We sell toys only through our own web shop, and what parents keep asking for is something that plays by itself. Please design a transforming robot truck: a chunky off-road truck that drives round the floor, stands up into a robot and folds back again, over and over, with no remote and no help from the child. When it meets a wall or a table leg it has to find its own way out. It needs sound and coloured lights at the front, and as a robot it should throw a picture on the floor on each side, at least 40 mm across. Plan on 100,000 a year.

As a truck it may be 260 mm long, 130 mm wide and 100 mm high over everything, and weigh 450 g with batteries. As a robot it should stand at least 200 mm tall. I want 0.3 m/s or better on hard indoor floors, and each change done within 6 seconds. It runs on three AA cells (4.5 V), behind a door that needs a tool.

Children will lean on it, so it has to take 70 N pressing down on its back. They will also pick it up by one arm; allow 12 N upward there. And they will force it open or shut while it's running, which mustn't break anything. It travels by courier in a plain carton, so it must still work after the boxed toy falls 1 m, with nothing loose, and it mustn't start up in the box. We sell in the US and Europe from age 3, so ASTM F963, EN 71 and EN IEC 62115 apply.

## Design

Positions are in truck form, in millimetres: x = 0 at the rear axle, nose toward −x, z up from the ground.

**What has to move, and how hard**

1. **Three actions run together.** The toy drives, turns away from obstacles and changes form. I estimate 98 g for chest and arms, and 88 g for legs and roof. Lifting them from the folded pose asks 0.96 N × 0.115 m + 0.86 N × 0.06 m, about 0.16 N m at the legs; I design for 0.17. The abuse cases are 70 N on the back, 12 N on an arm (three times the toy's weight) and a child forcing the legs.

**Standing up without tipping the chest over**

2. **A four-bar lifts the nose.** The rear body stays on the floor. The roof (112 between pivots) and the legs (117) carry the nose up, where it becomes the chest. A single roof hinge would be simpler, but the chest would turn with the roof through about 92° and the grille would face the ceiling. With two links it ends only about 8° from level.

3. **The arms are the front fenders and doors, each on two swing links.** A single hinge would turn an arm as far as it swings, some 65°, and the 61 mm of door behind the pivot would stick out 55 mm further. Two nearly parallel 37 mm links carry the arm about 30 forward and 25 out, with little turning. A pin on the legs, 11.2 from the waist, works them through a fork and slider. A relief spring between these (0.54 N/mm × 9 mm, about 4.9 N) yields if an arm meets a wall, and holds the doors shut in the truck.

4. **The head rides under a flap in the hood.** Two cam ribs on the roof lining press the flap's tails as the roof rises, so the head needs no drive.

**One motor, turning one way**

5. **A crank changes the form.** A second, reversing motor would allow long pauses in each form, but it needs end switches and a reversing driver. One size 130 motor at about 9,000 rpm does everything. Crown and shaft gears, a single-start worm and two spur stages give 1,408:1, so the crank turns at 6.4 rpm and each stroke takes 4.7 s. Its 7.1 throw swings a 10 mm rocker, and with it the legs, through 91°.

6. **A turret steers.** A bumper switch with a steering motor would need more electronics. Here the upright shaft drives a crown gear on a short axle inside a freely turning turret: 25.3:1 in all, and 0.35 m/s on 19 mm wheels. With T as shaft torque in N mm, the more loaded tyre carries (2.2T/9.5 + T/11.8)/2. With about 3 N on the turret and friction 0.5, it lets go near 5 mN m and the turret swings round. Straight running asks about 1.6 mN m, so it keeps its course until blocked. As a robot its weight sits further back and the turret carries less, so the margin is thinner there.

7. **Motor balance.** 0.45 A at 4.5 V is 2 W; at an assumed 50 % efficiency that gives 1.1 mN m. The lift takes 0.18 N m at the crank, or 0.5 mN m at the motor with 24 % gear efficiency. For rolling I allow about 0.2.

**When a child forces it**

8. **Overload clutches sit behind the crank, one outside each leg.** Six 35° dogs at 5.6 mean radius under 23 N give 23 × 5.6 × tan 35° = 90 N mm for each clutch before friction. With greased friction the pair slips at about 0.33 N m, within 0.25 to 0.46. That stays above the 0.17 for lifting, and limits the force at the waist to 0.46/0.117, about 4 N. At the crank's dead centres the rod's lever is 7 mm, so it sees 66 N; the 4 mm crank pin bends at 66 × 1.5/6.3 = 16 MPa.

9. **The gear material alternates.** All gears are module 0.5, and every mesh pairs acetal with nylon. The idler's 12-tooth pinion works hardest: 0.4 N m at the crank is 40 N over 5.6 mm of face, roughly 40 MPa at the root, so its roots are filleted.

**Keeping it on its feet**

10. **The cells lie at the rear axle.** The folded nose overhangs and puts the mass centre, by my estimate, near x = −68, only 18 behind the turret. The front road wheels hang 0.5 off the floor and catch a forward tip.

11. **Rear wheels run on 2.5 mm steel pins.** With all 70 N on one wheel, 70 × 3.5/1.53 = 160 MPa.

**Light, sound and wiring**

12. **The projectors ride in the arms.** A 3.5 mm aperture, 10.9 optically from the lens, throws about 47 mm on a floor 147 below.

13. **Two boards.** The main board beside the gearbox carries the voice chip and motor switch; the chip stops the motor after a second's stall. A three-core ribbon runs up between roof and lining to a light board in the nose. Projector leads follow the rear links' channels.

**How the pieces are made**

- Shells, chassis, road wheels and leg parts: injection-moulded ABS, mostly with 1.5 walls. At 100,000 a year moulds suit these shapes; they ask for draft, and slides for pivot holes and side details.
- Gears and links: moulded acetal and PA6. Gearbox halves are PA6; turret and slider are acetal.
- Clear parts: polycarbonate bumper, acrylic lenses, die-cut PET films.
- Drive wheels: polypropylene with TPE tyres.
- Pins and shafts: cold-headed steel, nickel plated, pressed up to a head, shoulder or blind end where they can be.
- Cell contacts: stamped spring steel. Clutch and relief springs are coiled.
- Bought: motor, 28 mm speaker, slide switch, flanged turret bush, LEDs, screws, brass insert.

**Order of assembly**

1. Load the right gearbox half, slide the motor forward into the crown gear, grease, and close the box.
2. Pin flap and lining to the chest floor, screw on the roof, and screw that to the hinge already hung in the rear body.
3. Fit contacts, speaker, bay cover, switch, board and gearbox to the chassis.
4. Fit the turret carrier, press on its pinion, lay in the axle and screw on the cover.
5. Fit the shins, lower the legs over them, push the hexagon shaft through and press on both clutches.
6. Plug in the leads and lower the rear body.
7. Pin the waist, fit slider and arms, connect the light board and close the hood.
8. Fit rear wheels, cells and door. The first cycle times the legs.

For service, the battery door has a captive screw, and four screws from below, two of them in the emptied cell bay, free the rear body from the chassis. It stays linked to the legs by the pressed waist pins, so the inside isn't meant for service at home.

**Check against the brief**

- Truck size: met, 230 long (limit 260), 118 over the mirrors (130), 90 over the roof lamps (100).
- Mass: met on an estimate of 385 g with cells, against 450; to be weighed.
- Robot height: met, about 228 to the flap's tip, 200 asked.
- Speed and change time: to be tested; by calculation 0.35 m/s (0.3 asked) and 4.7 s (6 allowed), if the motor holds 9,000 rpm. It needs 7,650, which isn't shown on tired cells; measure it under load, and change the winding if it's slower.
- Three AA cells, tool-operated door: met, 3 × 1.5 V behind one M2.5 screw.
- Escape from obstacles: to be tested on several floors. The robot's load on the turret is still to be worked out; if it's too light, the tyres need more grip.
- Sound and lights: provided for, but the boards are drawn bare; the bumper lamps and their colours must still be specified. Floor pictures: about 47 mm by calculation. Focus is fixed at about 126 mm, so they will be slightly soft; to be tested.
- 70 N on the back: the wheel pins hold, at 160 MPa against about 300 for drawn C10C. Their ABS bosses are to be calculated, and ribbed if weak; shells and turret to be tested.
- 12 N on an arm: to be tested. The ABS posts of the swing links are the weak point; calculate them with the arm spread, and add steel cores if they fall short.
- Forcing by hand: to be tested, with the idler's teeth the first to watch. Moist PA6 yields near 45 MPa, barely above their 40; if they deform, they need a wider face or a stronger nylon.
- Parcel drop: to be tested. The mirrors stand about 8 proud of the doors and need free space in the carton. The slide switch is off for shipping, but its lever stands 1.5 below the chassis floor, so the carton must keep clear of it too. A plain one's flat bottom stays 15.5 below the lever, but its sides don't spare the mirrors: I have to ask you for an insert. If the drop moves the switch, a pull tab at the cells must stop it starting.
- Toy standards: to be tested. Small trim is cemented on. Finger gaps at the folding parts must be checked.
- 100,000 a year: the processes suit it.

The trade-offs I accept: with one motor the toy never stays long in one form, and changes while it drives. The turret cover is only 1.4 off the ground, so carpet will stop it. The worm's lead angle is 5.7°, so it holds a half-raised pose only while friction stays above about 0.1; if greased samples sink, the worm must be thicker.

design.py (build123d, millimetres) builds the pieces and their assembly, and ends with product, the parts list, where each made piece names the folder of its shop programs. Its other words: bodies: what moves as one, the first standing still; joins: how the copies of a body hold; joints: a tree, each at 0 in the pose drawn; holds_by: the pair that keeps a setting, or hand, or load; flexible: thin and springy; loops: pins that close a linkage; couples: gears, screws, belts and cables; followers: pushed along until they touch; rolls: how it runs on the floor; springs: their two ends; cables: drawn only; order: each copy with the way it comes from, and how far; show: about six seconds of the product at work; along: threaded on before the wire is fixed; window: a spring in windows of both bodies; yearly: how many are made in a year; spec: the ratings, loads, sizes and flows of such a product; drives: what moves each axis. Part 1 of 4:

FILE: design.py
"""Transforming robot truck: a bump-and-go toy that stands up into a robot as it drives.

Shells are drawn in truck form: x = 0 at the rear wheels, the nose toward -x, the right side toward +y.
An outline is a list of corners (u, v) or (u, v, radius): (y, z) across "x", (x, z) across "y", (x, y) across "z".
"""
import cmath
import math
from functools import cache

from build123d import *


# Moulding and fastening
WALL = 1.5
DRAFT, FIT_DRAFT = 0.7, 0.55
SCREW, PILOT, CLEAR, BOSS, EAR = 2.3, 1.8, 2.6, 4.4, 1.4
SHAFT, SHAFT_PRESS, SHAFT_RUN = 2, 1.96, 2.15
PIN, PIN_PRESS, PIN_RUN, GEAR_BORE = 2.5, 2.46, 2.7, 2.6
PEG, PEG_SEAT, SPIGOT_PLAY = 2.4, 2.5, 0.13
LEAD_IN, COLLAR_D, COLLAR_T, BLIND_END = 0.3, 3.2, 0.8, 0.8

# Lift: base, roof, chest and legs are a four-bar; pivots as (x, z)
ROOF_PIVOT, NECK_PIVOT = (-4.5, 74), (-116, 60)
LEG_PIVOT, WAIST_PIVOT = (-60, 44), (-175, 25)
ROOF_ANGLE, LEG_SWING = 67, 91
FLAP_PIVOT, FLAP_SWING = (-122.5, 60), 91.5
FLAP_TAIL, FLAP_TAIL_ANGLE, FLAP_TAIL_R, FLAP_HUB_R = 10, -55, 4, 2.5  # the tail lies along the lining's cam when the flap is shut

# Road wheels
WHEEL_D, WHEEL_WIDTH, WHEEL_Y = 40, 14, 43.5
TREADS, SPOKES, HUB_D = 60, 7, 21
REAR_AXLE, FRONT_AXLE = (0, 20), (-154, 20.5)
WELL_Y, AXLE_BOSS_Y, WHEEL_PIN_Y = 34.2, 40, 46.5
WHEEL_PIN, PIVOT_PIN = 13, 7  # lengths
SHOULDER_D, SHOULDER_RUN, SHOULDER = 3.2, 3.4, 3.1  # of a pivot pin

# Base
FLOOR, DECK, BELT, TOP = 17, 22.5, 61, 84
SIDE = [(FLOOR, 48.5), (56, 47.9), (59, 47.2), (80, 42.2), (TOP, 41.2)]  # height, half width
PANEL_Y, BUMPER_TOP, STEP_TOP, SHIN_Y = 45, 31, 33.5, 22.5
TURRET_X, RING_D, RING_Z, SOLE = -86, 42.8, 3.2, 9
PLINTH_X, TAIL_CHAMFER, ARCH_CHAMFER = (-99.9, -86.6), [(29, FLOOR), (53, 29), (53, 15), (29, 15)], [(22, 20.5), (27, FLOOR), (21.5, FLOOR)]
FOOT_Y, FOOT_HALF, TOE_X, SPUR_X = 22.8, 8.2, -122, -107.5
SHIN = [(-99.8, 15), (-99.5, 34), (-82, 65.5), (-80.2, 75.6), (-76.2, 78.8), (-57, 78.8, 5), (-51, 71), (-44, 67.5), (-32.5, 64, 2), (-31.8, 15)]
TROUGH = [(-99.3, 15), (-99.1, 30.5), (-96.8, 35.5), (-96.2, 40), (-91.8, 45.8), (-90, 49.3), (-84, 51.3), (-82.6, 62.3), (-78.3, 70.3), (-75, 74.5), (-67, 75), (-64, 81)]  # its floor, between the shins
TROUGH_Y, FLANK_Y, KNEE_VENTS = 10.2, 25.9, (13.2, 16.3, 19.4)
FRONT_TOWER, REAR_TOWER = (-77, 38, 49), (10, 19.4, 72)  # x, y, top
SHIN_SCREW, GEARBOX_SCREW, SHIN_POST = (-70, 26.5), (-45, 17.3), (-110, 0)
GUARD_Y, GUARD_PEGS = 17.6, (45, 60)
GUARD_SCALES = [(34.3, 42, 0.6, 4.2), (42, 49.8, 3.2, 4.6), (49.8, 57.6, 3.4, 4.6), (57.6, 65.3, 3.2, 3)]  # from, to, how proud at each
HINGE_GAP, LEG_STOP_X = (38, 82.2), -55  # half width and top of the opening for the roof's hinge; the end of the legs' slots
CAP_SCREWS, CAP_Y, CAP_Z, CAP_T = (-10.5, 1.5), 26.9, 71.9, 2.6

# Cell bay for three AA cells (IEC R6, 14.5 at most by 49.2 to 50.5), and electrics
BAY_X, BAY_LENGTH, BAY_Y, BAY_TOP = -1.5, 56, 22.7, 33.7
CELL_Z, CELL_PITCH, CELL_LENGTH = 24.6, 15, 50.3
CONTACT_Z, CONTACT_SCREW, CONTACT_T, CONTACT_WIDTH, CONTACT_R = 37.5, 7.5, 0.3, 5, 1.2
CONTACT_HEEL, CONTACT_TIP_BEND, CONTACT_PRELOAD = 2.9, 40, 10
LEAVES = {"+": (3.45, 90, 13.4, 1.1), "-": (5.05, 99, 10.05, 2.6)}  # foot, first bend, leg and tip
PIP_GAP, PIP_RECESS, CELL_FLOAT = 6, 0.7, 0.7
DOOR_SCREW, DOOR_SEAT, DOOR_HOOK_Y = (32.5, 0), 17.9, 12
DOOR_THREAD, DOOR_HOLE, DOOR_NECK, DOOR_SCREW_L, INSERT_D, INSERT_L = 2.5, 2.1, (1.8, 2.4), 6, 3.5, 4
SPEAKER_Z, SPEAKER_SCREW_Y, SPEAKER_TURN = 39, 16.4, 45
BAY_COVER_TOP, BAY_COVER_T, WIRE_NOTCHES = 42.3, 1.2, {"plus": (-27.6, 1), "minus": (23.4, -1), "speaker": (-16, -1)}  # x and side
SWITCH_AT, SWITCH_HOLES, SWITCH_TRAVEL, SWITCH_SCREW = (-46, 35), 15, 3, 2
BOARD_AT, BOARD_SIZE, BOARD_HOLES, BOARD_T = (-46, -35.5), (37, 20), 30, 1.0
MAIN_PLUGS, MAIN_PLUG_Y = {"cells": -9.2, "motor": -3.4, "speaker": 2.4, "lights": 9}, 7.2
LIGHT_BOARD_AT, LIGHT_BOARD_SIZE, LAMP_AT = (-180.6, 0, 42), (48, 20), (21.1, 36)
LIGHT_PLUGS, LIGHT_PLUG_Z = {"right": 12, "main": -5.8, "left": -12}, 49.5
VOLTS, PLUG_PITCH, PLUG_HEIGHT = 4.5, 1.25, 4.2

# Gear train, module 0.5
MODULE, SHIFT, BACKLASH = 0.5, 0.3, 0.08
PINION_TEETH, CROWN_TEETH, SHAFT_TEETH, AXLE_TEETH = 10, 32, 36, 22
WORM_TEETH, SLOW_TEETH, IDLER_TEETH, CRANK_TEETH = 20, 12, 22, 40
WORM_D, WORM_Z, WORM_LENGTH = 5, 40, 7
MOTOR_X, MOTOR_Z, MOTOR_D, MOTOR_FLATS, MOTOR_LENGTH, MOTOR_BOSSES, MOTOR_SHAFT = -60, 32.2, 20, 15, 25, (6.15, 10), 9.5
CROWN_X = TURRET_X + MODULE * (SHAFT_TEETH + PINION_TEETH) / 2
WORM_WHEEL_AT = (TURRET_X + (WORM_D + MODULE * WORM_TEETH) / 2, WORM_Z)
CRANK_AT, ROCKER = (-68, 58), 10
CASE = [(-97.3, DECK), (-97.3, 30), (-89, 47), (-81.8, 49.5), (-80.6, 62), (-76, 70.4, 6), (-60, 70.4, 8), (-47, 63, 4), (-44.5, 48.5), (-33.4, 48.5, 2), (-33.4, DECK)]
CASE_Y, CASE_WALL = 14, 1.3
CASE_SCREWS = [(-92.3, 32.5), (-51.5, 60), (-38.5, 43.3)]
CASE_DOWELS, DOWEL, SPIGOTS, SPIGOT_D = [(-79.4, 50.3), (-40, 49.8)], 2, (CROWN_X, -94), 4.4
HEX, HEX_LENGTH = 4, 60
DRIVE_D, DRIVE_Y, DRIVE_HUB, COVER_SCREW_X = 19, 9.3, 5, 11.5
COVER_FLAT, COVER_RIM, COVER_T = (7, 1.4), (18.5, 3.4), 1.2  # radius and height above the ground
BUSH_Z = 18.4  # the face on which the turret bears
CARRIER_TOP, CARRIER_FALL = 20.6, 0.4  # its top falls toward the rim, which stays clear of the well when the turret tilts
ROD_Y, ROCKER_Y, CRANK_PIN, JOURNAL, SLEEVE = (-0.9, 1.5), (-1.2, -5.2), 4, 6, 7.4
CRANK_Y, CRANK_WEB, JOURNAL_Y, IDLER_Y, GEAR_ENDS = (1.8, 8.1), 4.2, 17.4, (8.4, 12), (-1.5, 12)
IDLER_FACE, IDLER_END, CRANK_PIN_END = ROD_Y[1] + 1, -3.2, -3.2  # the rod passes beside the idler's teeth and its tube, and stays on its pin
IDLER_FILLET = 0.12  # what the fillet adds to each side of a tooth's root
LONG_SHAFT, CROSS_SHAFT, SHORT_SHAFT, THROW_PIN = 34, 32, 11, 28
PINION_L, LONG_SHAFT_Z, SHORT_SHAFT_Z, SHAFT_GEAR_Z, COLLAR_Z = 5.6, 29.3, 27.6, 24.6, 31.5
DRIVE_SHAFT, DRIVE_COLLAR = 2 * (DRIVE_Y + DRIVE_HUB - BLIND_END), MODULE * PINION_TEETH / 2

# Overload clutches, one outside each leg
CLUTCH_Y, CLUTCH_JOURNAL, CLUTCH_D, CLUTCH_BOSS = (22.5, 29.4, 31.2), 7.4, 13.6, 4.5  # the hub's inner end and its flange
DISC_Y, DOG_R, DOG_HEIGHT, DOG_ANGLE = (31.3, 33.5), (4.7, 6.8), 0.9, 35
DRIVER_R, DRIVER_SIZE, DRIVER_Y = 8.6, (3.6, 2.8), 34.6  # the two pegs on a leg that its disc slides on
SPRING_D, SPRING_WIRE, SPRING_COILS, SPRING_FITTED, SPRING_FREE = 6.4, 0.8, 3.5, 6.4, 9.1
CLUTCH_END = DISC_Y[1] + SPRING_FITTED

# Loudspeaker and turret bush, as sold
SPEAKER_D = 28  # outside diameter
SPEAKER_H = 5  # depth over all
SPEAKER_RIM = 2  # width of the gasket on the rim
SPEAKER_RIM_H = 0.6  # gasket thickness
SPEAKER_TRAY = 2.6  # basket depth, rim to floor
SPEAKER_FLOOR = 22  # diameter of the basket's floor
SPEAKER_CUP = 13.5  # magnet cup diameter
SPEAKER_VENT = 2.2  # vents in the floor
FLANGED_BUSH_BORE = 4  # shaft diameter
FLANGED_BUSH_OD = 5.5  # housing bore
FLANGED_BUSH_L = 4  # length in all, flange included
FLANGED_BUSH_FLANGE = 9.5  # flange diameter
FLANGED_BUSH_T = 0.75  # flange thickness
FLANGED_BUSH_CH = 0.5  # length of the lead-in outside

# Legs, drawn upright about their lower pivot
STRUT_Y, HUB_Y, LUG_Y, LEG_SEAM, LEG_FACE = (26.3, 29.3), (24.2, 29.3), (10.5, 14.5), -10, -18
LEG_EDGE, LEG_TOP, LEG_BOW, LEG_BOW_ANGLE, THIGH_Y = 40.5, 102, 19, 21, (8.3, 22.5)
CHEEK = [(-4.9, -11.2, 4), (7.4, -11.2, 4), (3.5, 20), (3.5, 39), (8.5, 47), (0.8, 66), (0.8, 84), (-2, 86.8), (LEG_SEAM, 87), (LEG_SEAM, LEG_EDGE), (-9.5, 20)]
THIGH, KNEE_STEPS = [(-20.6, 51), (-24.3, 55, 7), (-24.3, 61, 6), (-18.5, 65)], [(-15, 42.4), (-23.3, 47.6), (-21.5, 49.2), (-23, 50.9), (-20, 53)]
THIGH_BALL, HIP, KNEE, KNEE_BARREL = (19.6, 57.2), (23.6, 72), (17, 65.2), 5
STRAP = [(28.6, 81.9, 86.6), (LEG_BOW, 77.9, 83.6), (14.6, 76.1, 82.2)]  # y, lower and upper edge
LEG_SCREWS, BADGE_PEGS = [(15.6, 57.5), (17.6, 82)], [(0, 71), (0, 80)]
THROW, THROW_ANGLE, OVERTRAVEL = 11.2, 20, 0.7  # the pin that works the arms, from upright in truck form, and how far it runs on when they are shut

# Roof
LINING_Z, LINING_T, LINING_SEAT, LINING_SCREWS, HINGE_SCREW, HINGE_Z = 79.8, 1.2, 77.3, [(-98, 12), (-46, 12)], (-29.5, 15), 76
HINGE_R, HINGE_Y, HINGE_ANGLE = (19.5, 26), (19.8, 24.1), 262
SCREEN_Y, SCREEN_Z, ROOF_EDGE = 35, (67, 79.5), 56.5

# Chest and arms; the swing links' pivots as (x, y)
CHEST_Z, LINK_Z, LINK_T, LINK_ROOT, LINK_WIDTH, LINK_HUB, LINK_EYE, POST = 46, 46.1, 3.5, 5.6, 8, 6.8, 8.8, 5.2
LINK_TOP, HUB_TOP, STUB_TOP, POST_TOP = LINK_Z + LINK_T + 0.15, LINK_Z + LINK_HUB + 0.15, 47.8, 56
REAR_POST, REAR_END = (-164, 19), (-128.5, 30.5)
FRONT_POST, FRONT_END = (-177, 32), (-140.7, 41)
TAIL, TAIL_ANGLE, STOP_D, STOP_REACH = 6.2, 238, 3, 24
SLIDER_X, SLIDER_Y, SLIDER_Z, SLIDER_T, SLIDER_PLAY = (-179.4, -163), 16.25, 44.5, 1.45, 0.15
RAIL_X, RAIL_Y, RAIL_Z, TINE_Y, TINE_TIP = (-159, -144.4), (13.9, 18.3), 41, 2.2, 19.2
RELIEF_D, RELIEF_WIRE, RELIEF_COILS, RELIEF_FITTED, RELIEF_FREE = 6, 0.5, 7, 14, 23
NOSE_X, NOSE_Y, NOSE_R = -186, 40.3, 230
CHIN, CHIN_Y, CHIN_NOTCH = [(-186.1, 27), (-181.9, 17.5)], 26.5, 21.2
BULKHEAD = [(-179.1, CHEST_Z - WALL), (-180.6, 22), (-180.65, CHIN[1][1])]
KNUCKLE, KNUCKLE_Y = [(-181.7, 22.5), (-181.3, 14, 5), (-171.6, 14), (-171, 22.5)], 10.2
HEADLAMP_AT, HEADLAMP_D, HEADLAMP_SEAT = (27.3, 48), 8.4, 5.6
HOOD_EDGE = 52
GRILLE_X, GRILLE_R, GRILLE_SWEEP = -188.7, 290, 7  # the guard's bars: their middle, the radius of their bow, the angle of their straight ends
GRILLE_BARS, GRILLE_Y, GRILLE_POSTS, GRILLE_BAR = (43.2, 52.6, 56.3), (44, 40.3), (20.5, 34), 2
HOOD_SCREW, LENS_PEG, LENS_Z = (-131, 22.6), (8, 36), (31, 41.2)
FLAP_Y, FLAP_TIP, HOOD_SLOPE, HEAD_AT = 15.6, -27.5, 6.5, (-137, 61.5)
HEAD_SCREW, HEAD_PEG, HEAD_RISE = (0, 0), (7, 0), 6.2
HELMET = [(0, -12.8, 12.4, 12.8, 10.9), (5, -12.55, 12.3, 12.6, 10.65), (10, -12.2, 12.15, 12.3, 10.25), (15, -11.6, 12, 11.85, 9.4), (20, -10.1, 11.7, 10.6, 7.2), (23, -7.5, 11.3, 7.7, 4.2), (24.6, -4, 10.8, 3.6, 2.4)]  # depth, crown, chin, half width at temple and jaw
NECK_PIN_Y, WAIST_PIN_Y, FLAP_PIN_Y = 23, 17.55, 19.55
FRONT_ARCH = [(-200, 0), (-200, 33), (-173, 33), (-170.5, 39), (-165, 42.2, 6), (-138, 42.2, 7), (-132, 35), (-126.3, 16), (-126.3, 0)]
FENDER_X, FENDER_Y, DOOR_X, DOOR_TOP = (-182, -123), 41, -124.8, 60.5
DOOR_Y, MIRROR_X, MIRROR_Y, MIRROR_Z = 48, (-118, -112.6), 58.8, (56.6, 65)
CUFF_SCREW, CUFF_SEAT = (-154.8, 33), 32.2
ELBOW_SCREW, ELBOW_SPIGOT = (-145.8, 31.6), 38  # driven from behind the wheel
PROJECTOR_AT, PROJECTOR_SCREW = (-118, 41.5, 17), (-110, 30)
LENS_D, LENS_SEAT, FILM_D, FILM_SEAT, FILM_T, LAMP_SEAT = 6, 3, 4.4, 12.5, 0.2, 22


# Features

def spot(axis, p, level):
    return Vector({"x": (level, p.real, p.imag), "y": (p.real, level, p.imag), "z": (p.real, p.imag, level)}[axis])


def loop(axis, outline, level, inset=0.0):
    """An outline as a wire across the axis, drawn in by inset."""
    points = [complex(*p[:2]) for p in outline]
    sense = math.copysign(1, sum((a.conjugate() * b).imag for a, b in zip(points, points[1:] + points[:1])))
    corners = []
    for k, p in enumerate(points):
        u, v = (d / abs(d) for d in (p - points[k - 1], points[(k + 1) % len(points)] - p))
        bend = cmath.phase(v / u)
        p += inset * sense * 1j * (u + v) / (1 + math.cos(bend))
        if len(outline[k]) > 2:
            r = max(outline[k][2] - inset * sense * math.copysign(1, bend), 0.2)
            reach = r * math.tan(abs(bend) / 2)
            corners.append([p - u * reach, p + (v - u) / abs(v - u) * (r / math.cos(bend / 2) - r), p + v * reach])
        else:
            corners.append([p])
    edges = []
    for here, following in zip(corners, corners[1:] + corners[:1]):
        if len(here) == 3:
            edges.append(Edge.make_three_point_arc(*(spot(axis, p, level) for p in here)))
        edges.append(Edge.make_line(spot(axis, here[-1], level), spot(axis, following[0], level)))
    return Wire(edges)


def lofted(axis, *sections, ruled=True):
    """A solid through sections (level, outline) or (level, outline, inset)."""
    return Solid.make_loft([loop(axis, outline, level, *inset) for level, outline, *inset in sections], ruled)


def lean(length, angle=DRAFT):
    return abs(length) * math.tan(math.radians(angle))


def prism(axis, outline, a, b, draft=0.0, inset=0.0, bevel=0.0):
    """An outline drawn from a to b along the axis; draft (degrees) or bevel (mm) narrows it toward b."""
    if not draft and not bevel:
        return Solid.extrude(Face(loop(axis, outline, a, inset)), spot(axis, 0j, b - a))
    return lofted(axis, (a, outline, inset), (b, outline, inset + bevel + lean(b - a, draft)))


def turned(axis, at, profile):
    """A profile of (radius, level) revolved about the axis through at."""
    centre = complex(*at[:2])
    section = Face(Wire.make_polygon([spot(axis, centre + r, level) for r, level in profile]))
    return Solid.revolve(section, 360, Axis(spot(axis, centre, 0), spot(axis, 0j, 1)))


def rod(axis, at, d, a, b, draft=0.0, bevel=0.0):
    """A cylinder of diameter d at a; draft or bevel narrows it toward b."""
    return turned(axis, at, [(0, a), (d / 2, a), (d / 2 - bevel - lean(b - a, draft), b), (0, b)])


def boss(axis, at, tip, root, d=BOSS):
    return rod(axis, at, d, tip, root, -0.7)


def pilot(axis, at, mouth, floor, d=PILOT):
    """The drafted hole for a thread-forming screw."""
    return rod(axis, at, d + lean(floor - mouth), mouth, floor, DRAFT)


def bore(axis, at, d, mouth, floor, lead=LEAD_IN, draft=0.0):
    """A hole with a lead-in at its mouth."""
    r, inward = d / 2, math.copysign(1, floor - mouth)
    return turned(axis, at, [(0, mouth - 0.2 * inward), (r + lead, mouth - 0.2 * inward), (r + lead, mouth), (r, mouth + lead * inward), (r - lean(floor - mouth, draft), floor), (0, floor)])


def peg(axis, at, d, root, tip, lead=LEAD_IN, draft=0.0):
    """A round peg with a lead-in at its tip."""
    r = d / 2 - lean(tip - root, draft)
    return turned(axis, at, [(0, root), (d / 2, root), (r, tip - math.copysign(lead, tip - root)), (r - lead, tip), (0, tip)])


def rect(u0, u1, v0, v1, r=0):
    return [(u, v, r) if r else (u, v) for u, v in ((u0, v0), (u1, v0), (u1, v1), (u0, v1))]


def slab(x0, x1, y0, y1, z0, z1):
    return prism("z", rect(x0, x1, y0, y1), z0, z1)


def pair(centre, pitch):
    return [(centre[0] + s * pitch / 2, centre[1]) for s in (1, -1)]


def plan(half):
    """A whole outline in (x, y) from its right half."""
    return half + [(p[0], -p[1], *p[2:]) for p in half[::-1] if p[1]]


def front(half):
    """A whole outline in (y, z) from its right half."""
    return half + [(-p[0], *p[1:]) for p in half[::-1] if p[0]]


def bar(a, b, width):
    """The outline of a round-ended bar between two eyes."""
    a, b = complex(*a), complex(*b)
    u = (b - a) / abs(b - a) * width / 2
    return [(p.real, p.imag, width / 2 - 0.05) for p in (a - u - 1j * u, b + u - 1j * u, b + u + 1j * u, a - u + 1j * u)]


def plate(outline, y0, y1, z_thick, z_thin):
    """An upright wall with its outline in (x, z), drafted on both faces from z_thick to z_thin."""
    return common(prism("y", outline, y0 - 1, y1 + 1), prism("z", rect(-300, 300, y0, y1), z_thick, z_thin, DRAFT))


def dome(axis, outline, base, top, crown, wall=0.0):
    """A smooth swelling on an outline, which draws in by crown toward its top; with a wall, the room inside it."""
    rise = top - base - math.copysign(wall, top - base)
    return lofted(axis, *((base + rise * k, outline, wall + (crown - wall / 2) * f) for k, f in ((0, 0), (0.45, 0.15), (0.8, 0.5), (1, 1))), ruled=False)


def rounded(solid, r):
    """A box with its top and upright edges rounded off."""
    return solid.fillet(r, [edge for edge in solid.edges() if edge.bounding_box().max.Z > solid.bounding_box().max.Z - 0.01])


def knob(at, d, root, tip, r):
    """A boss along x whose tip is rounded off with radius r."""
    y, z = at
    section = loop("z", [(root, y), (root, y + d / 2), (tip, y + d / 2 - lean(tip - root, 1.5), r), (tip, y)], z)
    return Solid.revolve(Face(section), 360, Axis((0, y, z), (1, 0, 0)))


def tube(path, d):
    """A round bar along a path."""
    return Solid.sweep(Face(Wire.make_circle(d / 2, Plane(origin=path @ 0, x_dir=(1, 0, 0), z_dir=path % 0))), path)


def solids(shapes):
    return [s for shape in shapes for s in (solids(shape) if isinstance(shape, list) else shape.solids())]


def common(a, b):
    return Compound(solids([a.intersect(b)]))


def both(*shapes):
    """The features and their mirror images on the left side."""
    return [s for shape in solids(shapes) for s in (shape, shape.mirror(Plane.XZ))]


def join(*shapes):
    add(solids(shapes))


def cut(*shapes):
    add(solids(shapes), mode=Mode.SUBTRACT)


def raised(skin, height, *shapes):
    """What stands proud of a skin (a function of its inset) inside the shapes."""
    return [common(shape, skin(-height)) for shape in solids(shapes)]


def sunk(skin, depth, *shapes):
    """What a recess of that depth takes from a skin inside the shapes."""
    return [shape.cut(skin(depth)) for shape in solids(shapes)]


# Linkages

def across(p):
    return p[0], 0, p[1]


def turn(p, centre, angle):
    q = complex(*centre) + (complex(*p) - complex(*centre)) * cmath.rect(1, math.radians(angle))
    return q.real, q.imag


def polar(centre, r, angle):
    return turn((centre[0] + r, centre[1]), centre, angle)


def heading(a, b):
    return math.degrees(math.atan2(b[1] - a[1], b[0] - a[0]))


def meet(a, ra, b, rb, side):
    """Where links of length ra from a and rb from b meet, left (1) or right (-1) of the line from a to b."""
    d = math.dist(a, b)
    return polar(a, ra, heading(a, b) + side * math.degrees(math.acos((ra ** 2 + d ** 2 - rb ** 2) / (2 * ra * d))))


def upright(p):
    """A point of the legs in truck form, in the legs' own coordinates."""
    return turn((p[0] - LEG_PIVOT[0], p[1] - LEG_PIVOT[1]), (0, 0), -LEG_SWING)


IDLER_AT = meet(WORM_WHEEL_AT, MODULE * (SLOW_TEETH + IDLER_TEETH) / 2, CRANK_AT, MODULE * (SLOW_TEETH + CRANK_TEETH) / 2, -1)
CRANK = ROCKER * math.sin(math.radians(LEG_SWING / 2))
ROCKER_REACH = ROCKER * math.cos(math.radians(LEG_SWING / 2))
ROD = math.sqrt(math.dist(LEG_PIVOT, CRANK_AT) ** 2 - ROCKER_REACH ** 2)
ROCKER_UP = heading(LEG_PIVOT, meet(LEG_PIVOT, ROCKER_REACH, CRANK_AT, ROD, -1)) - LEG_SWING / 2
THROW_AT = polar(WAIST_PIVOT, THROW, 90 - THROW_ANGLE)
FORK_X = THROW_AT[0] + OVERTRAVEL
TAIL_AT = polar(REAR_POST, TAIL, TAIL_ANGLE)
STOP_AT = turn((REAR_POST[0] + STOP_REACH, REAR_POST[1] - (LINK_WIDTH + STOP_D) / 2), REAR_POST, heading(REAR_POST, REAR_END))
AXLE_Z = DRIVE_D / 2
HINGE_ELBOW = polar(ROOF_PIVOT, HINGE_R[1] - 3.2, HINGE_ANGLE)
LINING_LUG = bar(NECK_PIVOT, (-104.1, 80.6), 7.6)
CHEST_LUG = [(-131.5, 45), (-124.7, 63.2, 3.2), (-107.5, 63.8, 3.8), (-124.3, 45)]
FLAP_SEAT = HEAD_AT[0] + FLAP_TIP - 0.4
FLAP_TAIL_AT = polar(FLAP_PIVOT, FLAP_TAIL, FLAP_TAIL_ANGLE)
FLAP_CAM_AT = polar(FLAP_TAIL_AT, FLAP_TAIL_R, FLAP_TAIL_ANGLE + 90)


# Base

def foot(inset=0.0):
    """The right claw foot: a broad body that ends in two low claws, and the ridge of instep and middle toe."""
    def piece(half_plan, side):
        outline = [(x, FOOT_Y + y) for x, y in plan(half_plan)]
        return common(prism("z", outline, SOLE - (inset > 0), 23, 2, inset), prism("y", [(-90, 0), *side, (-126, side[-1][1]), (-126, 0)], 10, 35, inset=inset))
    heel = PLINTH_X[0] + 1.1
    return [piece([(-120, 5), (-112.8, FOOT_HALF), (heel, FOOT_HALF)], [(-90, 18.4), (-102, 18.4), (-107.5, 15.6), (-112.3, 15.3), (-114, 13), (-121, 11.2)]),
            piece([(TOE_X, 2.8), (-115, 3.3), (heel - 0.1, 4.8)], [(-90, 21.3), (-102, 21.3), (-107, 18.8), (-112.5, 17), (-116.3, 16.5), (TOE_X - 0.5, 12.3)])]


def under_floor():
    """The room under the floor, behind the plinth's leaning heel."""
    heel = PLINTH_X[1]
    return prism("y", [(heel - lean(FLOOR, 5), 0), (heel, FLOOR), (80, FLOOR), (80, 0)], -80, 80)


def tower(at, base, hollow=False):
    """A hollow pillar that carries a body screw."""
    return rod("z", at, 5.1, at[2] - WALL, base - 1, -0.8) if hollow else rod("z", at, 7.9, at[2], base, -0.8)


def bay_ends(*shapes):
    """Features at the front of the cell bay, and the same turned to its rear."""
    return [s for shape in solids(shapes) for s in (shape, shape.rotate(Axis((BAY_X, 0, 0), (0, 0, 1)), 180))]


def bay(inset=0.0):
    """The room for the cells, or with a negative inset its outside."""
    return prism("z", rect(BAY_X - BAY_LENGTH / 2, BAY_X + BAY_LENGTH / 2, -BAY_Y, BAY_Y), FLOOR - (inset >= 0), BAY_TOP - WALL - inset, DRAFT, inset)


def cell_places():
    """The middle of each cell, with its plus end toward -x, or toward +x for the one between the others."""
    return [Pos(BAY_X, k * CELL_PITCH) * Rot(Z=a) for k, a in ((1, 0), (0, 180), (-1, 0))]


def cell_seat():
    """About the middle of a cell: two ribs that only its pip passes, a backing for the plus tab, and two stops beside the minus leaf."""
    wall, end = BAY_LENGTH / 2 + 0.5, CELL_LENGTH / 2
    rib = lambda x0, x1, y0, y1, foot=20: prism("z", rect(x0, x1, y0, y1), BAY_TOP - WALL + 0.3, foot, 0.6)
    cheeks = [rib(*x, PIP_GAP / 2, PIP_GAP / 2 + 1.4) for x in ((-wall, PIP_RECESS + 0.1 - end), (end + CELL_FLOAT - 0.1, wall))]
    return [*both(cheeks), rib(-wall, -end - CONTACT_T, -1, 1, 23)]


def cell_marks():
    """A cell's outline between plus and minus, sunk in the bay's ceiling."""
    outlines = [rect(-8, 8, -3, 3), rect(-9.5, -7, -1.2, 1.2), rect(-14.6, -10.6, -0.5, 0.5), rect(-13.1, -12.1, -2, 2), rect(15.5, 16.5, -2, 2)]
    return [prism("z", outline, BAY_TOP - WALL - 0.5, BAY_TOP - WALL + 0.3) for outline in outlines]


def leaf_slots():
    """The ways for a cell's plus tab and minus leaf through the bay's ceiling."""
    end, half = CELL_LENGTH / 2, PIP_GAP / 2 - 0.1
    return [slab(x0, x1, -half, half, BAY_TOP - WALL - 1, BAY_TOP + 1) for x0, x1 in ((-end - CONTACT_T - 0.1, 1.4 - end), (end - 1.5, BAY_LENGTH / 2 - 0.3))]


def axle_hole(axle):
    """Blind, so that a wheel pin stops on its floor."""
    return bore("y", axle, PIN_PRESS, AXLE_BOSS_Y, WHEEL_PIN_Y - WHEEL_PIN)


def make_chassis():
    turret, wall_x, floor_top, (toe_x, heel_x) = (TURRET_X, 0), BAY_X - BAY_LENGTH / 2, FLOOR + WALL, PLINTH_X
    floor = plan([(heel_x, 41.5), (heel_x + 1.6, 43.1), (-64.5, 43.1), (-64.5, 46.6), (-40, 46.6), (-26, 41), (-24, 35.6), (27, 35.6)])
    plinth = plan([(toe_x, FLANK_Y - 2), (toe_x + 2.3, FLANK_Y), (-74.5, FLANK_Y), (-72, SHIN_Y), (-66, SHIN_Y)])
    bumper = plan([(26.5, WELL_Y), (22.5, WELL_Y), (22.5, 49), (39, 49, 2.5), (40.7, 36, 20)])
    bush_seat, bush_bore = BUSH_Z + FLANGED_BUSH_T, FLANGED_BUSH_OD / 2 - 0.02
    contact_bosses = [(wall_x + CONTACT_SCREW, y) for y in (CELL_PITCH, -CELL_PITCH / 2)]
    low_bosses = [(x, s * y) for x, y in (SHIN_SCREW, GEARBOX_SCREW) for s in (1, -1)]
    low_bosses += pair(BOARD_AT, BOARD_HOLES)
    switch_bosses = pair(SWITCH_AT, SWITCH_HOLES)
    with BuildPart() as chassis:
        # the plinth under the shins, the floor, and the turret's ring and dome
        join(prism("z", plinth, SOLE, DECK, DRAFT))
        cut(under_floor(), prism("z", [(-60 if x > -70 else x, y) for x, y in plinth], DECK + 1, floor_top, DRAFT, WALL))
        join(prism("z", floor, FLOOR, floor_top), rod("z", turret, RING_D, SOLE, RING_Z, 1), rod("z", turret, RING_D, SOLE, 13, 1), turned("z", turret, [(0, 12), (20.9, 12), (18.3, DECK), (0, DECK)]))
        join(common(rod("z", turret, RING_D, SOLE, FLOOR + 0.5, -1), slab(toe_x + 1, 0, -30, 30, 0, 30)))
        join(rod("z", SHIN_POST, 5.9, SOLE, DECK, DRAFT), rod("z", SHIN_POST, PEG, DECK, DECK + WALL), prism("z", rect(SHIN_POST[0], toe_x, -1.2, 1.2), SOLE, DECK, DRAFT))
        # claw feet with their armour and spurs
        join(both(foot()))
        ribs = [prism("y", [(-101, 19), (-102.4, 21.6), (-107, 19.4), (-112, 17.7), (-112, 15)], FOOT_Y + y - 0.6, FOOT_Y + y + 0.6) for y in (-2.6, 2.6)]
        join(both(ribs, lofted("z", (11.5, rect(-116.1, -112.3, FOOT_Y - 4, FOOT_Y + 4)), (17, rect(-115.8, -112.6, FOOT_Y - 3.8, FOOT_Y + 3.8)), (17.7, rect(-115.1, -113.2, FOOT_Y - 3.2, FOOT_Y + 3.2))),
                  [prism("z", rect(-113, -109.8, FOOT_Y + y - 1.7, FOOT_Y + y + 1.7), SOLE, 16.2, 3) for y in (-6.9, 6.9)]))
        spur = prism("x", [(28.5, 17.3), (33.6, 16.6, 1.8), (34, SOLE), (33.8, 5.2, 1.8), (29.7, 5.2, 1.8), (29.5, SOLE)], SPUR_X - 2, SPUR_X + 2)
        join(both(common(spur, lofted("z", *((z, rect(SPUR_X - 1, SPUR_X + 1, 25, 36), lean(z - SOLE, 1)) for z in (4, SOLE, 19))))))
        core = [(-98.4, 17.6, 0.5), (-98.4, 23.2), (-97, 24.4), (-88.8, 24.4, 0.5), (-88.8, 22.4, 0.5), (-94, 20.8)]
        cut(both(foot(WALL), prism("z", core, SOLE - 1, FLOOR, DRAFT)), rod("z", SHIN_POST, 3, SOLE - 1, DECK - WALL, 1))
        # rear bumper, cell bay, wheel wells
        join(prism("z", bumper, FLOOR, BUMPER_TOP, 1), bay(-WALL))
        join(both(plate([(-24.2, FLOOR), (24.2, FLOOR), (23.9, BUMPER_TOP), (14, 43), (-14, 43), (-23.9, BUMPER_TOP)], WELL_Y - 0.3, 35.7, FLOOR, 43)))
        join(both(rod("y", REAR_AXLE, 6, WELL_Y - WALL, AXLE_BOSS_Y), slab(-3, 3, WELL_Y - WALL, AXLE_BOSS_Y, FLOOR, REAR_AXLE[1])))
        join(both(tower(FRONT_TOWER, FLOOR), tower(REAR_TOWER, BAY_TOP - 1)))
        join(both(plate([(-30, FLOOR), (-30, 32.5), (-65.5, 26), (-67, DECK - 0.3), (-74, DECK - 0.3), (-74, FLOOR)], BAY_Y + 0.2, 24.7, FLOOR, 33)))  # ribs from the cell bay to the turret
        join(both([prism("z", rect(x - 0.8, x + 0.8, 15, y), FLOOR + 0.5, DECK - 0.3, DRAFT) for x, y in ((FRONT_TOWER[0], FRONT_TOWER[1]), (heel_x + 1.4, 41.5))],
                  common(prism("x", [(FLANK_Y + 0.4, 20), (FLANK_Y + 0.4, 25), (FRONT_TOWER[1], 32), (FRONT_TOWER[1], 20)], -90, -70),
                         prism("z", rect(FRONT_TOWER[0] - 0.75, FRONT_TOWER[0] + 0.75, 20, 40), 20, 33, DRAFT))))  # and from the front towers to the turret
        cut(prism("z", bumper, FLOOR - 1, BUMPER_TOP - WALL, 1, WALL), rounded(bay(), WALL / 2))
        cut(prism("y", TAIL_CHAMFER, -50, 50), both(prism("y", ARCH_CHAMFER, 36, 50)))
        well = turned("z", turret, [(0, 2), (19.9, 2), (19.7, 11), (17, DECK - WALL), (4.4, DECK - WALL), (4.3, bush_seat), (bush_bore, bush_seat), (bush_bore, DECK + 1), (0, DECK + 1)])
        cut(well.fillet(WALL / 2, [e for e in well.edges().filter_by(GeomType.CIRCLE) if abs(e.radius - 17) < 0.1]))
        cut(both(tower(FRONT_TOWER, FLOOR, True), tower(REAR_TOWER, BAY_TOP - WALL, True)))
        # seats for the speaker, contacts, gearbox, switch and board
        join(both(prism("z", rect(-16, 13, CELL_PITCH / 2 - 0.65, CELL_PITCH / 2 + 0.65), BAY_TOP - 1, 28.3, 1)))
        join(turned("z", (BAY_X, 0), [(12.6, 33), (15.5, 33), (15.3, SPEAKER_Z), (14.15, SPEAKER_Z), (14.15, SPEAKER_Z - 1.1), (12.8, SPEAKER_Z - 1.1)]))
        join(both(boss("z", (BAY_X, SPEAKER_SCREW_Y), SPEAKER_Z, 33)), bay_ends([boss("z", p, CONTACT_Z, 33) for p in contact_bosses]))
        join([boss("z", p, DECK, floor_top - 0.5) for p in low_bosses + switch_bosses], boss("z", DOOR_SCREW, DOOR_SEAT + EAR, BUMPER_TOP - 1, INSERT_D + 3))
        join(boss("z", (BOARD_AT[0], BOARD_AT[1] + MAIN_PLUG_Y - 3), DECK, floor_top - 0.5, 2))
        cut(prism("z", rect(-17, -11, -3, 3), SPEAKER_Z + 1, BAY_TOP, 2).rotate(Axis.Z, SPEAKER_TURN).translate((BAY_X, 0, 0)))
        join([p * rib for p in cell_places() for rib in cell_seat()])
        cut([p * tool for p in cell_places() for tool in leaf_slots() + cell_marks()], bay_ends([pilot("z", p, CONTACT_Z + 1, 32) for p in contact_bosses]))
        cut(bore("z", DOOR_SCREW, INSERT_D, DOOR_SEAT + EAR, DOOR_SEAT + EAR + INSERT_L, 0.15), rod("z", DOOR_SCREW, DOOR_THREAD + 0.4, 22, 28, 1), [bore("z", (x, 0), SPIGOT_D + SPIGOT_PLAY, DECK, DECK - 2) for x in SPIGOTS])
        cut(both([prism("z", bar((x, 27), (x, 31), 1.6), FLOOR - 1, floor_top + 1) for x in range(-20, 21, 4)]))  # sound holes
        cut([pilot("z", p, DECK + 1, FLOOR - 1) for p in low_bosses], both(pilot("z", (BAY_X, SPEAKER_SCREW_Y), SPEAKER_Z + 1, BAY_TOP - 0.1)))
        cut([pilot("z", p, DECK + 1, FLOOR - 1, SWITCH_SCREW - 0.45) for p in switch_bosses])
        cut(both([rod("z", t, CLEAR, t[2] - 2, t[2] + 1) for t in (FRONT_TOWER, REAR_TOWER)], axle_hole(REAR_AXLE)))
        cut(prism("z", rect(SWITCH_AT[0] - 3.6, SWITCH_AT[0] + 3.6, SWITCH_AT[1] - 2, SWITCH_AT[1] + 2, 0.6), 16, 19))
        cut(both(slab(-35.3, -31.3, DOOR_HOOK_Y - 3.3, DOOR_HOOK_Y + 3.3, 16, 19)))
    return chassis.part


def make_battery_door():
    with BuildPart() as door:
        join(prism("z", plan([(-35, 24.5, 2), (28, 24.5, 2), (28, 4.5), (36.5, 4.5, 3)]), FLOOR - WALL, FLOOR))
        join(both(prism("y", [(-35, 16.5), (-33.7, 16.5), (-33.8, 20), (-37, 20), (-37, 19.1), (-36.5, 18.7), (-35, 18.7)], DOOR_HOOK_Y - 3, DOOR_HOOK_Y + 3)))
        join(rod("z", DOOR_SCREW, 7.4, FLOOR - 0.5, DOOR_SEAT + EAR, 2))
        cut(rod("z", DOOR_SCREW, 5.1, 15, DOOR_SEAT, 2), rod("z", DOOR_SCREW, DOOR_HOLE, 15, 20), [slab(x, x + 1.2, -8, 8, 15, FLOOR - WALL + 0.4) for x in (16, 19, 22)])
    return door.part


def wire_notches():
    return [slab(x - 1.2, x + 1.2, s * (BAY_Y - 1), s * (BAY_Y + 2), BAY_TOP - 1, BAY_TOP + 1.4) for x, s in WIRE_NOTCHES.values()]


def make_bay_cover():
    """It shuts the bare contacts in, and clamps the speaker under its grille."""
    outline, ceiling, middle = rect(BAY_X - BAY_LENGTH / 2, BAY_X + BAY_LENGTH / 2, -BAY_Y, BAY_Y), BAY_COVER_TOP - BAY_COVER_T, (BAY_X, 0)
    with BuildPart() as cover:
        join(rounded(prism("z", outline, BAY_TOP, BAY_COVER_TOP, DRAFT, -BAY_COVER_T - 0.1), 1.5 * BAY_COVER_T))
        cut(rounded(prism("z", outline, BAY_TOP - 1, ceiling, DRAFT, -0.1), BAY_COVER_T / 2))
        join(both(common(boss("z", REAR_TOWER, BAY_COVER_TOP, BAY_TOP, 11.8), slab(0, 20, BAY_Y - 0.3, 30, 0, 50)), rod("z", (BAY_X, SPEAKER_SCREW_Y), 5.6, ceiling + 0.5, SPEAKER_Z)))
        join(turned("z", middle, [(12.4, ceiling + 0.5), (12.5, SPEAKER_Z), (13.7, SPEAKER_Z), (13.8, ceiling + 0.5)]))
        cut(both(rod("z", REAR_TOWER, 9.6, BAY_TOP - 1, BAY_COVER_TOP + 1, DRAFT), rod("z", (BAY_X, SPEAKER_SCREW_Y), CLEAR, SPEAKER_Z - 1, BAY_COVER_TOP + 1)))
        cut([prism("z", bar((BAY_X + x, -y), (BAY_X + x, y), 1.2), ceiling - 1, BAY_COVER_TOP + 1) for x, y in ((x, math.sqrt(11 ** 2 - x ** 2)) for x in range(-9, 10, 3))])
        cut(wire_notches())
    return cover.part


@cache
def cabin(inset=0.0):
    """The skin of the rear body."""
    tail = (35.3, 34.8, 34.7, 33.4, 30.8)
    levels = [(z, plan([(-66.6 + lean(z - FLOOR), y), (x, y, 4)]), inset) for (z, y), x in zip(SIDE, tail)]
    levels[0], levels[-1] = (FLOOR - inset, *levels[0][1:]), (TOP - inset, *levels[-1][1:])
    skin = lofted("z", *(levels if inset <= 0 else [(FLOOR - 1, *levels[0][1:]), *levels[1:]]))
    return skin.fillet(2.4 - max(inset, -0.2), [e for e in skin.faces().sort_by(Axis.Z)[-1].edges() if e.center().X > -60])


def stroke(points, width):
    """The outline of a line of that width through the points."""
    p = [complex(*q) for q in points]
    ways = [(b - a) / abs(b - a) for a, b in zip(p, p[1:])]
    out = [1j * (u + v) / (1 + (u.conjugate() * v).real) * width / 2 for u, v in zip(ways[:1] + ways, ways + ways[-1:])]
    return [(q.real, q.imag) for q in [a + n for a, n in zip(p, out)] + [a - n for a, n in zip(p, out)][::-1]]


def panel(inset=0.0):
    """The narrower part of the rear body, which the doors shut over; its front corners are chamfered."""
    side = lambda back: [(back - 89.7, 10), (back - 88.1, 40), (back - 83.5, BELT, 1.8), (-19, BELT), (-19, 10)]
    corner = PANEL_Y - 3 - inset / 2
    skin = lofted("y", *((y, side(back), inset) for y, back in ((-corner - 6, 4), (-corner, 0), (corner, 0), (corner + 6, 4))))
    return common(skin, prism("z", rect(-95, 0, -PANEL_Y - 0.1, PANEL_Y + 0.1), 10, 62, DRAFT, inset))


def cab(inset=0.0):
    """The skin of the rear body, without the room that the roof shuts into."""
    return cabin(inset).cut(prism("y", [(-70, 56), (-22.2, 56), (-21.8, 76), (-19.8, 81), (-16.5, 85), (-16.5, 90), (-70, 90)], -55, 55, inset=-inset))


def body_opening():
    """The way through the deck for the shins and the hinge; the ends of the legs' slots are their upright stop."""
    return prism("z", plan([(-95, 31.2), (LEG_STOP_X, 31.2), (LEG_STOP_X, 25), (-18, 25)]), 5, 62, DRAFT)


def hinge_opening(sill):
    """The outline of the opening for the roof's hinge."""
    half, lintel = HINGE_GAP
    return front([(half - lean(lintel - sill, 3.5), sill), (half, lintel)])

def make_rear_body():
    arch = [(-23.5, 10), (-23.5, 23), (-17.5, 36, 12), (-8, 41.5, 12), (10, 41.5, 12), (19, 35, 10), (21.5, 28), (21.5, 10)]
    side = lambda outline, y=38: prism("y", outline, y, 52)
    with BuildPart() as body:
        join(cab(), panel())
        # wheel arch flares, door rubbing strips, sills and two bars on each side of the panel
        join(raised(cabin, 1.8, both(prism("y", arch, 40, 52, inset=-3.6))))
        join(raised(cabin, 0.7, both(side([(-64, 33.5), (-33, 33.5), (-29.5, 37), (-64, 37)]), side([(-64, 18.5), (-39, 18.5), (-33, 21), (-64, 21)]))))
        join(both([prism("y", rect(-85.8, -68.5, z, z + 3.6), 44, PANEL_Y + 0.5, bevel=0.6) for z in (28.5, 34.5)]))
        # the step over the bumper, and the louvres on the rear pillars
        join(raised(cabin, 2, slab(31, 40, -46, 46, BUMPER_TOP, STEP_TOP)), raised(cabin, 0.7, both([slab(30, 40, 34, 39, z, z + 1.4) for z in range(61, 76, 3)])))
        # roof rails with their feet, roof ribs and the high brake lamp
        join(both(prism("z", rect(-13, 25, 31.5, 34.5, 1), 83, 85.6, 8), [prism("z", rect(x, x + 6, 30.5, 35.5, 1.5), 83, 87, 12) for x in (-12, 20.5)]))
        join([prism("z", rect(-14, 24, y - 3.5, y + 3.5, 1), 83, 84.6) for y in range(-24, 25, 12)], prism("z", rect(25.5, 29.5, -13, 13, 1), 82.5, 85.6, 8))
        cut(cab(WALL), panel(WALL))
        cut(prism("y", arch, -55, 55), prism("y", [(-95, 5), (-95, FLOOR), (-38, FLOOR), (-22, 22.5), (0, 22.5), (0, BUMPER_TOP + 0.1), (40, BUMPER_TOP + 0.1), (40, 5)], -55, 55))
        # ribs under the roof, and those that keep the clutch hubs on their shaft
        join([common(prism("z", rib, TOP - 1, 77.5, DRAFT), cab(0.7)) for rib in (rect(-14, 35, -0.6, 0.6), rect(REAR_TOWER[0] - 0.6, REAR_TOWER[0] + 0.6, -45, 45))])
        join(both(prism("z", rect(LEG_PIVOT[0] - 0.75, LEG_PIVOT[0] + 0.75, CLUTCH_END + 2.4, 47.2), 55.2, LEG_PIVOT[1] - 2, 0.6)))
        cut(body_opening(), prism("x", hinge_opening(BELT), -24, -14))
        # quarter windows, door lines, handle dishes; tailgate window and lamps
        cut(sunk(cabin, 0.5, both(side([(-13, 59.5, 1), (28.5, 59.5, 1), (28, 75, 1), (-14.5, 75, 1)]), side(rect(-33, -23, 47.5, 53.5, 1.5)),
                                  side(stroke([(-66, 25.5), (-38, 25.5), (-28, 29.5), (-18.5, 46), (-16.5, 57), (-18, 78)], 1)))))
        cut(sunk(cabin, 0.5, prism("x", rect(-31, 31, 60, 76, 2), 25, 38), both(prism("x", rect(34, 40, 36, 54, 1), 25, 38))))
        cut(sunk(panel, 0.5, both(side([(-85, 41), (-68.5, 41), (-68.5, 55), (-81.7, 55)]))))
        join(raised(cabin, 0.9, both(side(rect(-32.5, -23.5, 49.7, 51.5, 0.8), 47))), raised(cabin, 0.7, both(side(rect(17, 27, 49.5, 52.8, 1.4), 47))))
        cut(sunk(cabin, -0.1, both(side(rect(18, 26, 50.5, 51.8, 0.6), 47))))
        fuel_cap = turned("y", (23.5, 42.5), [(0, -47.5), (4.8, -47.5), (4.6, -48.9), (3.8, -48.9), (3.6, -48.4), (3.1, -48.4), (2.9, -48.8), (0, -48.8)])
        join(fuel_cap)
        # screw bosses and the bearings of the roof hinge
        join(both(boss("z", FRONT_TOWER, FRONT_TOWER[2], BELT - 1), boss("z", REAR_TOWER, REAR_TOWER[2], TOP - 1), [boss("z", (x, CAP_Y), CAP_Z, TOP - 1) for x in CAP_SCREWS],
                  prism("z", rect(*CAP_SCREWS, 24.3, 26.5), TOP - 1, CAP_Z, 0.6)))
        cut(both([pilot("z", t, t[2] - 1, t[2] + 10.5) for t in (FRONT_TOWER, REAR_TOWER)], [pilot("z", (x, CAP_Y), CAP_Z - 1, TOP - WALL) for x in CAP_SCREWS],
                 prism("y", bar(ROOF_PIVOT, (ROOF_PIVOT[0], 65), 4.25), 23, 28)))
    return body.part


def make_hinge_cap():
    with BuildPart() as cap:
        join(prism("z", bar((CAP_SCREWS[0], 0), (CAP_SCREWS[1], 0), 5), -CAP_T, 0))
        cut([rod("z", (x, 0), CLEAR, -3, 1) for x in CAP_SCREWS])
    return cap.part


def shin_x(z):
    """Where the sloping front of the shin block lies at height z."""
    (x0, z0), (x1, z1) = SHIN[1:3]
    return x0 + (x1 - x0) * (z - z0) / (z1 - z0)


@cache
def shin(inset=0.0):
    """The skin of the block: two raised shins with chamfered flanks, and a sunken trough between them."""
    section = prism("x", front([(SHIN_Y + 0.1, 10), (SHIN_Y - 0.7, 78.9, 3)]), -110, -25, inset=inset)
    reach = [(-120, 0), (-120, 67.5), (-79, 67.5), (-71.4, 60), (-70.6, 0)]
    flanks = common(lofted("y", *((y, reach, inset + d) for y, d in ((-27, 4), (-21, 0), (21, 0), (27, 4)))), prism("x", front([(FLANK_Y + 0.1, 10), (FLANK_Y - 0.65, 70)]), -110, -60, inset=inset))
    edge = FLANK_Y - 2 - inset / 2
    profile = lofted("y", *((y, SHIN, inset + d) for y, d in ((-edge - 2.4, 2.7), (-edge, 0), (edge, 0), (edge + 2.4, 2.7))))
    between = lofted("z", *((z, plan([(-115, TROUGH_Y + more + 0.5), (-45, TROUGH_Y + more - 0.5)]), -inset) for z, more in ((8, -0.5), (90, 0.6))))
    return common(profile, section.fuse(flanks)).cut(common(trough(inset), between))


def trough(depth=0.0):
    """All that lies before the trough's floor, moved that deep into the block."""
    return prism("y", [(-110, 10), (TROUGH[0][0], 10), *TROUGH[1:], (-64, 88), (-110, 88)], -15, 15, inset=-depth)


def shin_opening():
    """The way out for the motor's leads."""
    return prism("z", rect(-36, -25, -20.9, 20.9), 15, 52, DRAFT)


def make_shin_block():
    with BuildPart() as block:
        join(shin(), both(prism("y", [(-83, 50), (-78, 68, 9), (-68, 76.5, 11), (-50, 66.5, 12), (-32.7, 65.5), (-32.5, 54), (-52, 50)], 21, 23.9, bevel=1.6)))
        # the shelf that closes the deck behind it, between the hinge's arms
        join(common(prism("z", plan([(-33.5, 23.6), (-28, 23.6), (-28, 16.5), (-17.5, 16.5)]), BELT - 1, BELT + 1), prism("y", [(-34, BELT - 0.5), (-17, BELT - 0.3), (-17, 70), (-34, 70)], -30, 30)))
        # in the trough: a tall plate with its wedge, an arched block, four plates, a bar and studs; a crest and ribs on top
        for height, outlines in ((1.1, [rect(-5.5, 5.5, 52, 66), rect(-8, 8, 31, 34)]), (0.7, [rect(y - 2, y + 2, 37, 44) for y in (-6.9, -2.3, 2.3, 6.9)]), (2.2, [front([(1.8, 46.2), (2.4, 44.6), (4.8, 44.6), (4.8, 49)])])):
            join([prism("x", outline, -73, -104).cut(trough(-height)) for outline in outlines])
        join(lofted("z", (49.4, rect(-87.4, -82.8, -3.4, 3.4)), (60, rect(-85.4, -82.2, -2.2, 2.2))))
        join(raised(shin, 0.6, [slab(-54, -45, y - 1.5, y + 1.5, 62, 78) for y in (-12.5, -6, 0, 6, 12.5)], [slab(x, x + 2, -14, 14, 60, 72) for x in (-42, -38)]))
        join(prism("z", rect(-75.6, -64, -4.8, 4.8, 1), 73.4, 77.2, 12), [prism("x", rect(y - 1, y + 1, z - 1, z + 1), -98.8, -100.2, bevel=0.8) for y in (-7, -3.5, 0, 3.5, 7) for z in (25.8, 28.8)])
        cut(sunk(shin, 0.55, both([slab(-85, -60, y - 0.55, y + 0.55, 67, 80) for y in KNEE_VENTS])))
        cut(shin(WALL), slab(-110, -25, -30, 30, 0, DECK), shin_opening())
        # the ledge that reaches out to its post, and screw ears
        ledge = prism("z", plan([(SHIN_POST[0] - 3, 3, 2.8), (-106.5, 3.3), (-104.5, 7.6), (-98.6, 7.8)]), DECK, DECK + 3)
        join(common(ledge, prism("y", [(-115, DECK), (-115, DECK + WALL), (-95, DECK + WALL + 0.3), (-95, DECK)], -10, 10)), both(prism("z", [(-73, 21.5), (-73, 29.3, 2.5), (-67, 29.3, 2.5), (-67, 21.5)], DECK, DECK + EAR)))
        cut(rod("z", SHIN_POST, PEG + 0.2, 22, 25), both(rod("z", SHIN_SCREW, CLEAR, 22, 25), [rod("x", (GUARD_Y, z), PEG_SEAT, -100, -78) for z in GUARD_PEGS]))
        cut(rod("y", LEG_PIVOT, HEX + 1.6, -30, 30))
    return block.part


def make_shin_guard():
    """Four overlapping scales, drawn on the middle plane."""
    def scale_at(z, proud):
        x = shin_x(z)
        return z, plan([(x, 6.2), (x - proud * 0.6, 6), (x - proud, 2.8)])
    with BuildPart() as guard:
        join([lofted("z", scale_at(a, p), scale_at(b, q)) for a, b, p, q in GUARD_SCALES])
        join([rod("x", (0, z), PEG, shin_x(z) - 1.5, shin_x(z) + 2.6) for z in GUARD_PEGS])
    return guard.part


# Road wheels: axis z, outward, about the middle of the tread

def make_wheel():
    r, w, seat = WHEEL_D / 2, WHEEL_WIDTH / 2, WHEEL_PIN_Y - WHEEL_Y - 0.2
    half = [(r - 0.4, -w + 1.2), (r - 0.25, -0.7), (r - 0.01, -0.55), (r, 0), (r - 0.01, 0.55), (r - 0.25, 0.7), (r - 0.35, w - 2.6), (r - 0.7, w - 1.4), (r - 1.6, w - 0.6), (r - 3.2, w - 0.2)]
    half += [(r - 3.3, w + 0.05), (r - 3.9, w + 0.05), (r - 4, w - 0.2), (r - 5.2, w - 0.2), (r - 5.3, w)]  # rings on the side wall
    with BuildPart() as wheel:
        join(turned("z", (0, 0), [(r - 1.9, -w), (r - 1.1, -w), *half, (12.5, w), (11.6, w - 0.5), (HUB_D / 2, w - 1.2), (HUB_D / 2, seat), (PIN_RUN / 2, seat), (PIN_RUN / 2, -3.2), (2.8, -3.2),
                                  (2.9, seat - WALL), (12, seat - WALL), (12.4, w - 1.9), (r - 3.4, w - 1.9), (r - 2.1, w - 3.2)]))
        notch = [lofted("z", (s * 1.1, rect(r - 0.7, r + 1, -0.3, 0.3)), (s * (w - 2.4), rect(r - 0.85, r + 1, -0.38, 0.38)), (s * w, rect(r - (2 if s > 0 else 1), r + 1, -0.45, 0.45))) for s in (1, -1)]
        cut([n.rotate(Axis.Z, k * 360 / TREADS) for n in notch for k in range(TREADS)])
        join([prism("z", rect(2.5, 11.5, -0.5, 0.5), seat - 1, 0, 1).rotate(Axis.Z, a) for a in range(0, 360, 90)])
    return wheel.part


def make_hub():
    r = HUB_D / 2 - 0.12
    with BuildPart() as hub:
        join(turned("z", (0, 0), [(8.7, 0), (r - 0.3, 0), (r, 0.3), (r, 2.9), (r - 0.4, 3.7), (9.1, 3.7)]))
        join(turned("z", (0, 0), [(3.2, 0), (4.9, 0), (4.7, 3.6), (4, 4.2), (0, 4.4), (0, 2.8), (3.1, 2.6)]))
        join([prism("z", rect(4, 9.6, -1, 1), 0, 3.3, 7).rotate(Axis.Z, k * 360 / SPOKES) for k in range(SPOKES)])
    return hub.part


def pin_profile(length, shoulder=0.0):
    shank = [(PIN / 2, -shoulder), (SHOULDER_D / 2, -shoulder), (SHOULDER_D / 2, 0)] if shoulder else [(PIN / 2, 0)]
    return [(0, -length), (PIN / 2 - 0.3, -length), (PIN / 2, -length + 0.4), *shank, (2.1, 0), (2.3, 0.2), (2.3, 0.8), (2.1, 1), (0, 1)]


def make_wheel_pin():  # knurled at the tip
    with BuildPart() as pin:
        join(turned("z", (0, 0), pin_profile(WHEEL_PIN)))
    return pin.part


def make_pivot_pin():  # it turns on its shoulder, which also stops the press; knurled next to it
    with BuildPart() as pin:
        join(turned("z", (0, 0), pin_profile(PIVOT_PIN, SHOULDER)))
    return pin.part


# Gears: a tooth lies at angle 0

def spur(axis, teeth, a, b, shift, backlash=BACKLASH, fillet=0.0):
    """Involute teeth of 20 degrees from a to b along the axis; the wheels have long tips and the pinions deep roots, for the play of plain bores."""
    pitch, pressure = MODULE * teeth / 2, math.radians(20)
    base, root, tip = pitch * math.cos(pressure), pitch - MODULE * ((1.4 if shift > 0 else 1.25) - shift), pitch + MODULE * ((1.15 if shift < 0 else 0.92) + shift)
    involute = lambda r: math.tan(t := math.acos(min(base / r, 1))) - t
    half = lambda r: (MODULE * (math.pi / 2 + 2 * shift * math.tan(pressure)) - backlash) / (2 * pitch) + involute(pitch) - involute(r)
    start = base if base > root + 0.05 else root
    edges = []
    for k in range(teeth):
        middle, step = 2 * math.pi * k / teeth, 2 * math.pi / teeth
        at = lambda r, side, more=0: spot(axis, cmath.rect(r, middle + more + side * half(r)), a)
        foot = lambda side, more=0: at(root, side, more + side * fillet / root)
        for side in (-1, 1):
            edges.append(Edge.make_three_point_arc(*(at(r, side) for r in (start, (start + tip) / 2, tip))))
            if fillet:
                edges.append(Edge.make_tangent_arc(at(start, side), at(root, side) - at(start, side), foot(side)))
            elif start > root:
                edges.append(Edge.make_line(foot(side), at(start, side)))
        edges += [Edge.make_line(at(tip, -1), at(tip, 1)), Edge.make_line(foot(1), foot(-1, step))]
    return Solid.extrude(Face(Wire(edges)), spot(axis, 0j, b - a))


def crown(teeth):
    """Face teeth that point up z, their pitch plane at z = 0, on a disc whose back is at z = -2."""
    r = MODULE * teeth / 2
    tooth = lofted("z", (-0.9, rect(r - 0.15, r + 1.05, -0.5, 0.5)), (0.35, [(r + 0.1, -0.13), (r + 1, -0.11), (r + 1, 0.11), (r + 0.1, 0.13)]))
    return [rod("z", (0, 0), 2 * r + 2.2, -2, -0.8)] + [tooth.rotate(Axis.Z, k * 360 / teeth) for k in range(teeth)]


def make_pinion():
    """Its blind bore stops on the end of the shaft."""
    with BuildPart() as pinion:
        join(spur("z", PINION_TEETH, 0, PINION_L, SHIFT))
        cut(bore("z", (0, 0), SHAFT_PRESS, 0, PINION_L - BLIND_END))
    return pinion.part


def make_crown_gear():
    with BuildPart() as gear:
        join(crown(CROWN_TEETH), spur("z", PINION_TEETH, -5.4, -1.9, SHIFT), rod("z", (0, 0), 4.4, -1, 1), rod("z", (0, 0), 3.7, -5, -5.8))
        cut(bore("z", (0, 0), SHAFT_RUN, 1, -6))
    return gear.part


def make_shaft_gear():
    """Its sleeve stops under the shaft's collar."""
    top = COLLAR_Z - SHAFT_GEAR_Z
    with BuildPart() as gear:
        join(spur("z", SHAFT_TEETH, 0, 2.5, -SHIFT), rod("z", (0, 0), 4.4, -0.6, 2.5), rod("z", (0, 0), 4, 2.5, top, DRAFT))
        cut(turned("z", (0, 0), [(2.6, 1.5), (6.6, 1.5), (6.7, 3), (2.5, 3)]), bore("z", (0, 0), SHAFT_PRESS, top, -1))
    return gear.part


def make_axle_crown():
    with BuildPart() as gear:
        join(crown(AXLE_TEETH), rod("z", (0, 0), 4.6, -1.9, -4.7))
        cut(bore("z", (0, 0), SHAFT_PRESS, -COLLAR_T, -6))
    return gear.part


def worm_bore():
    return bore("z", (0, 0), SHAFT_PRESS, COLLAR_Z + COLLAR_T - WORM_Z, WORM_LENGTH / 2)
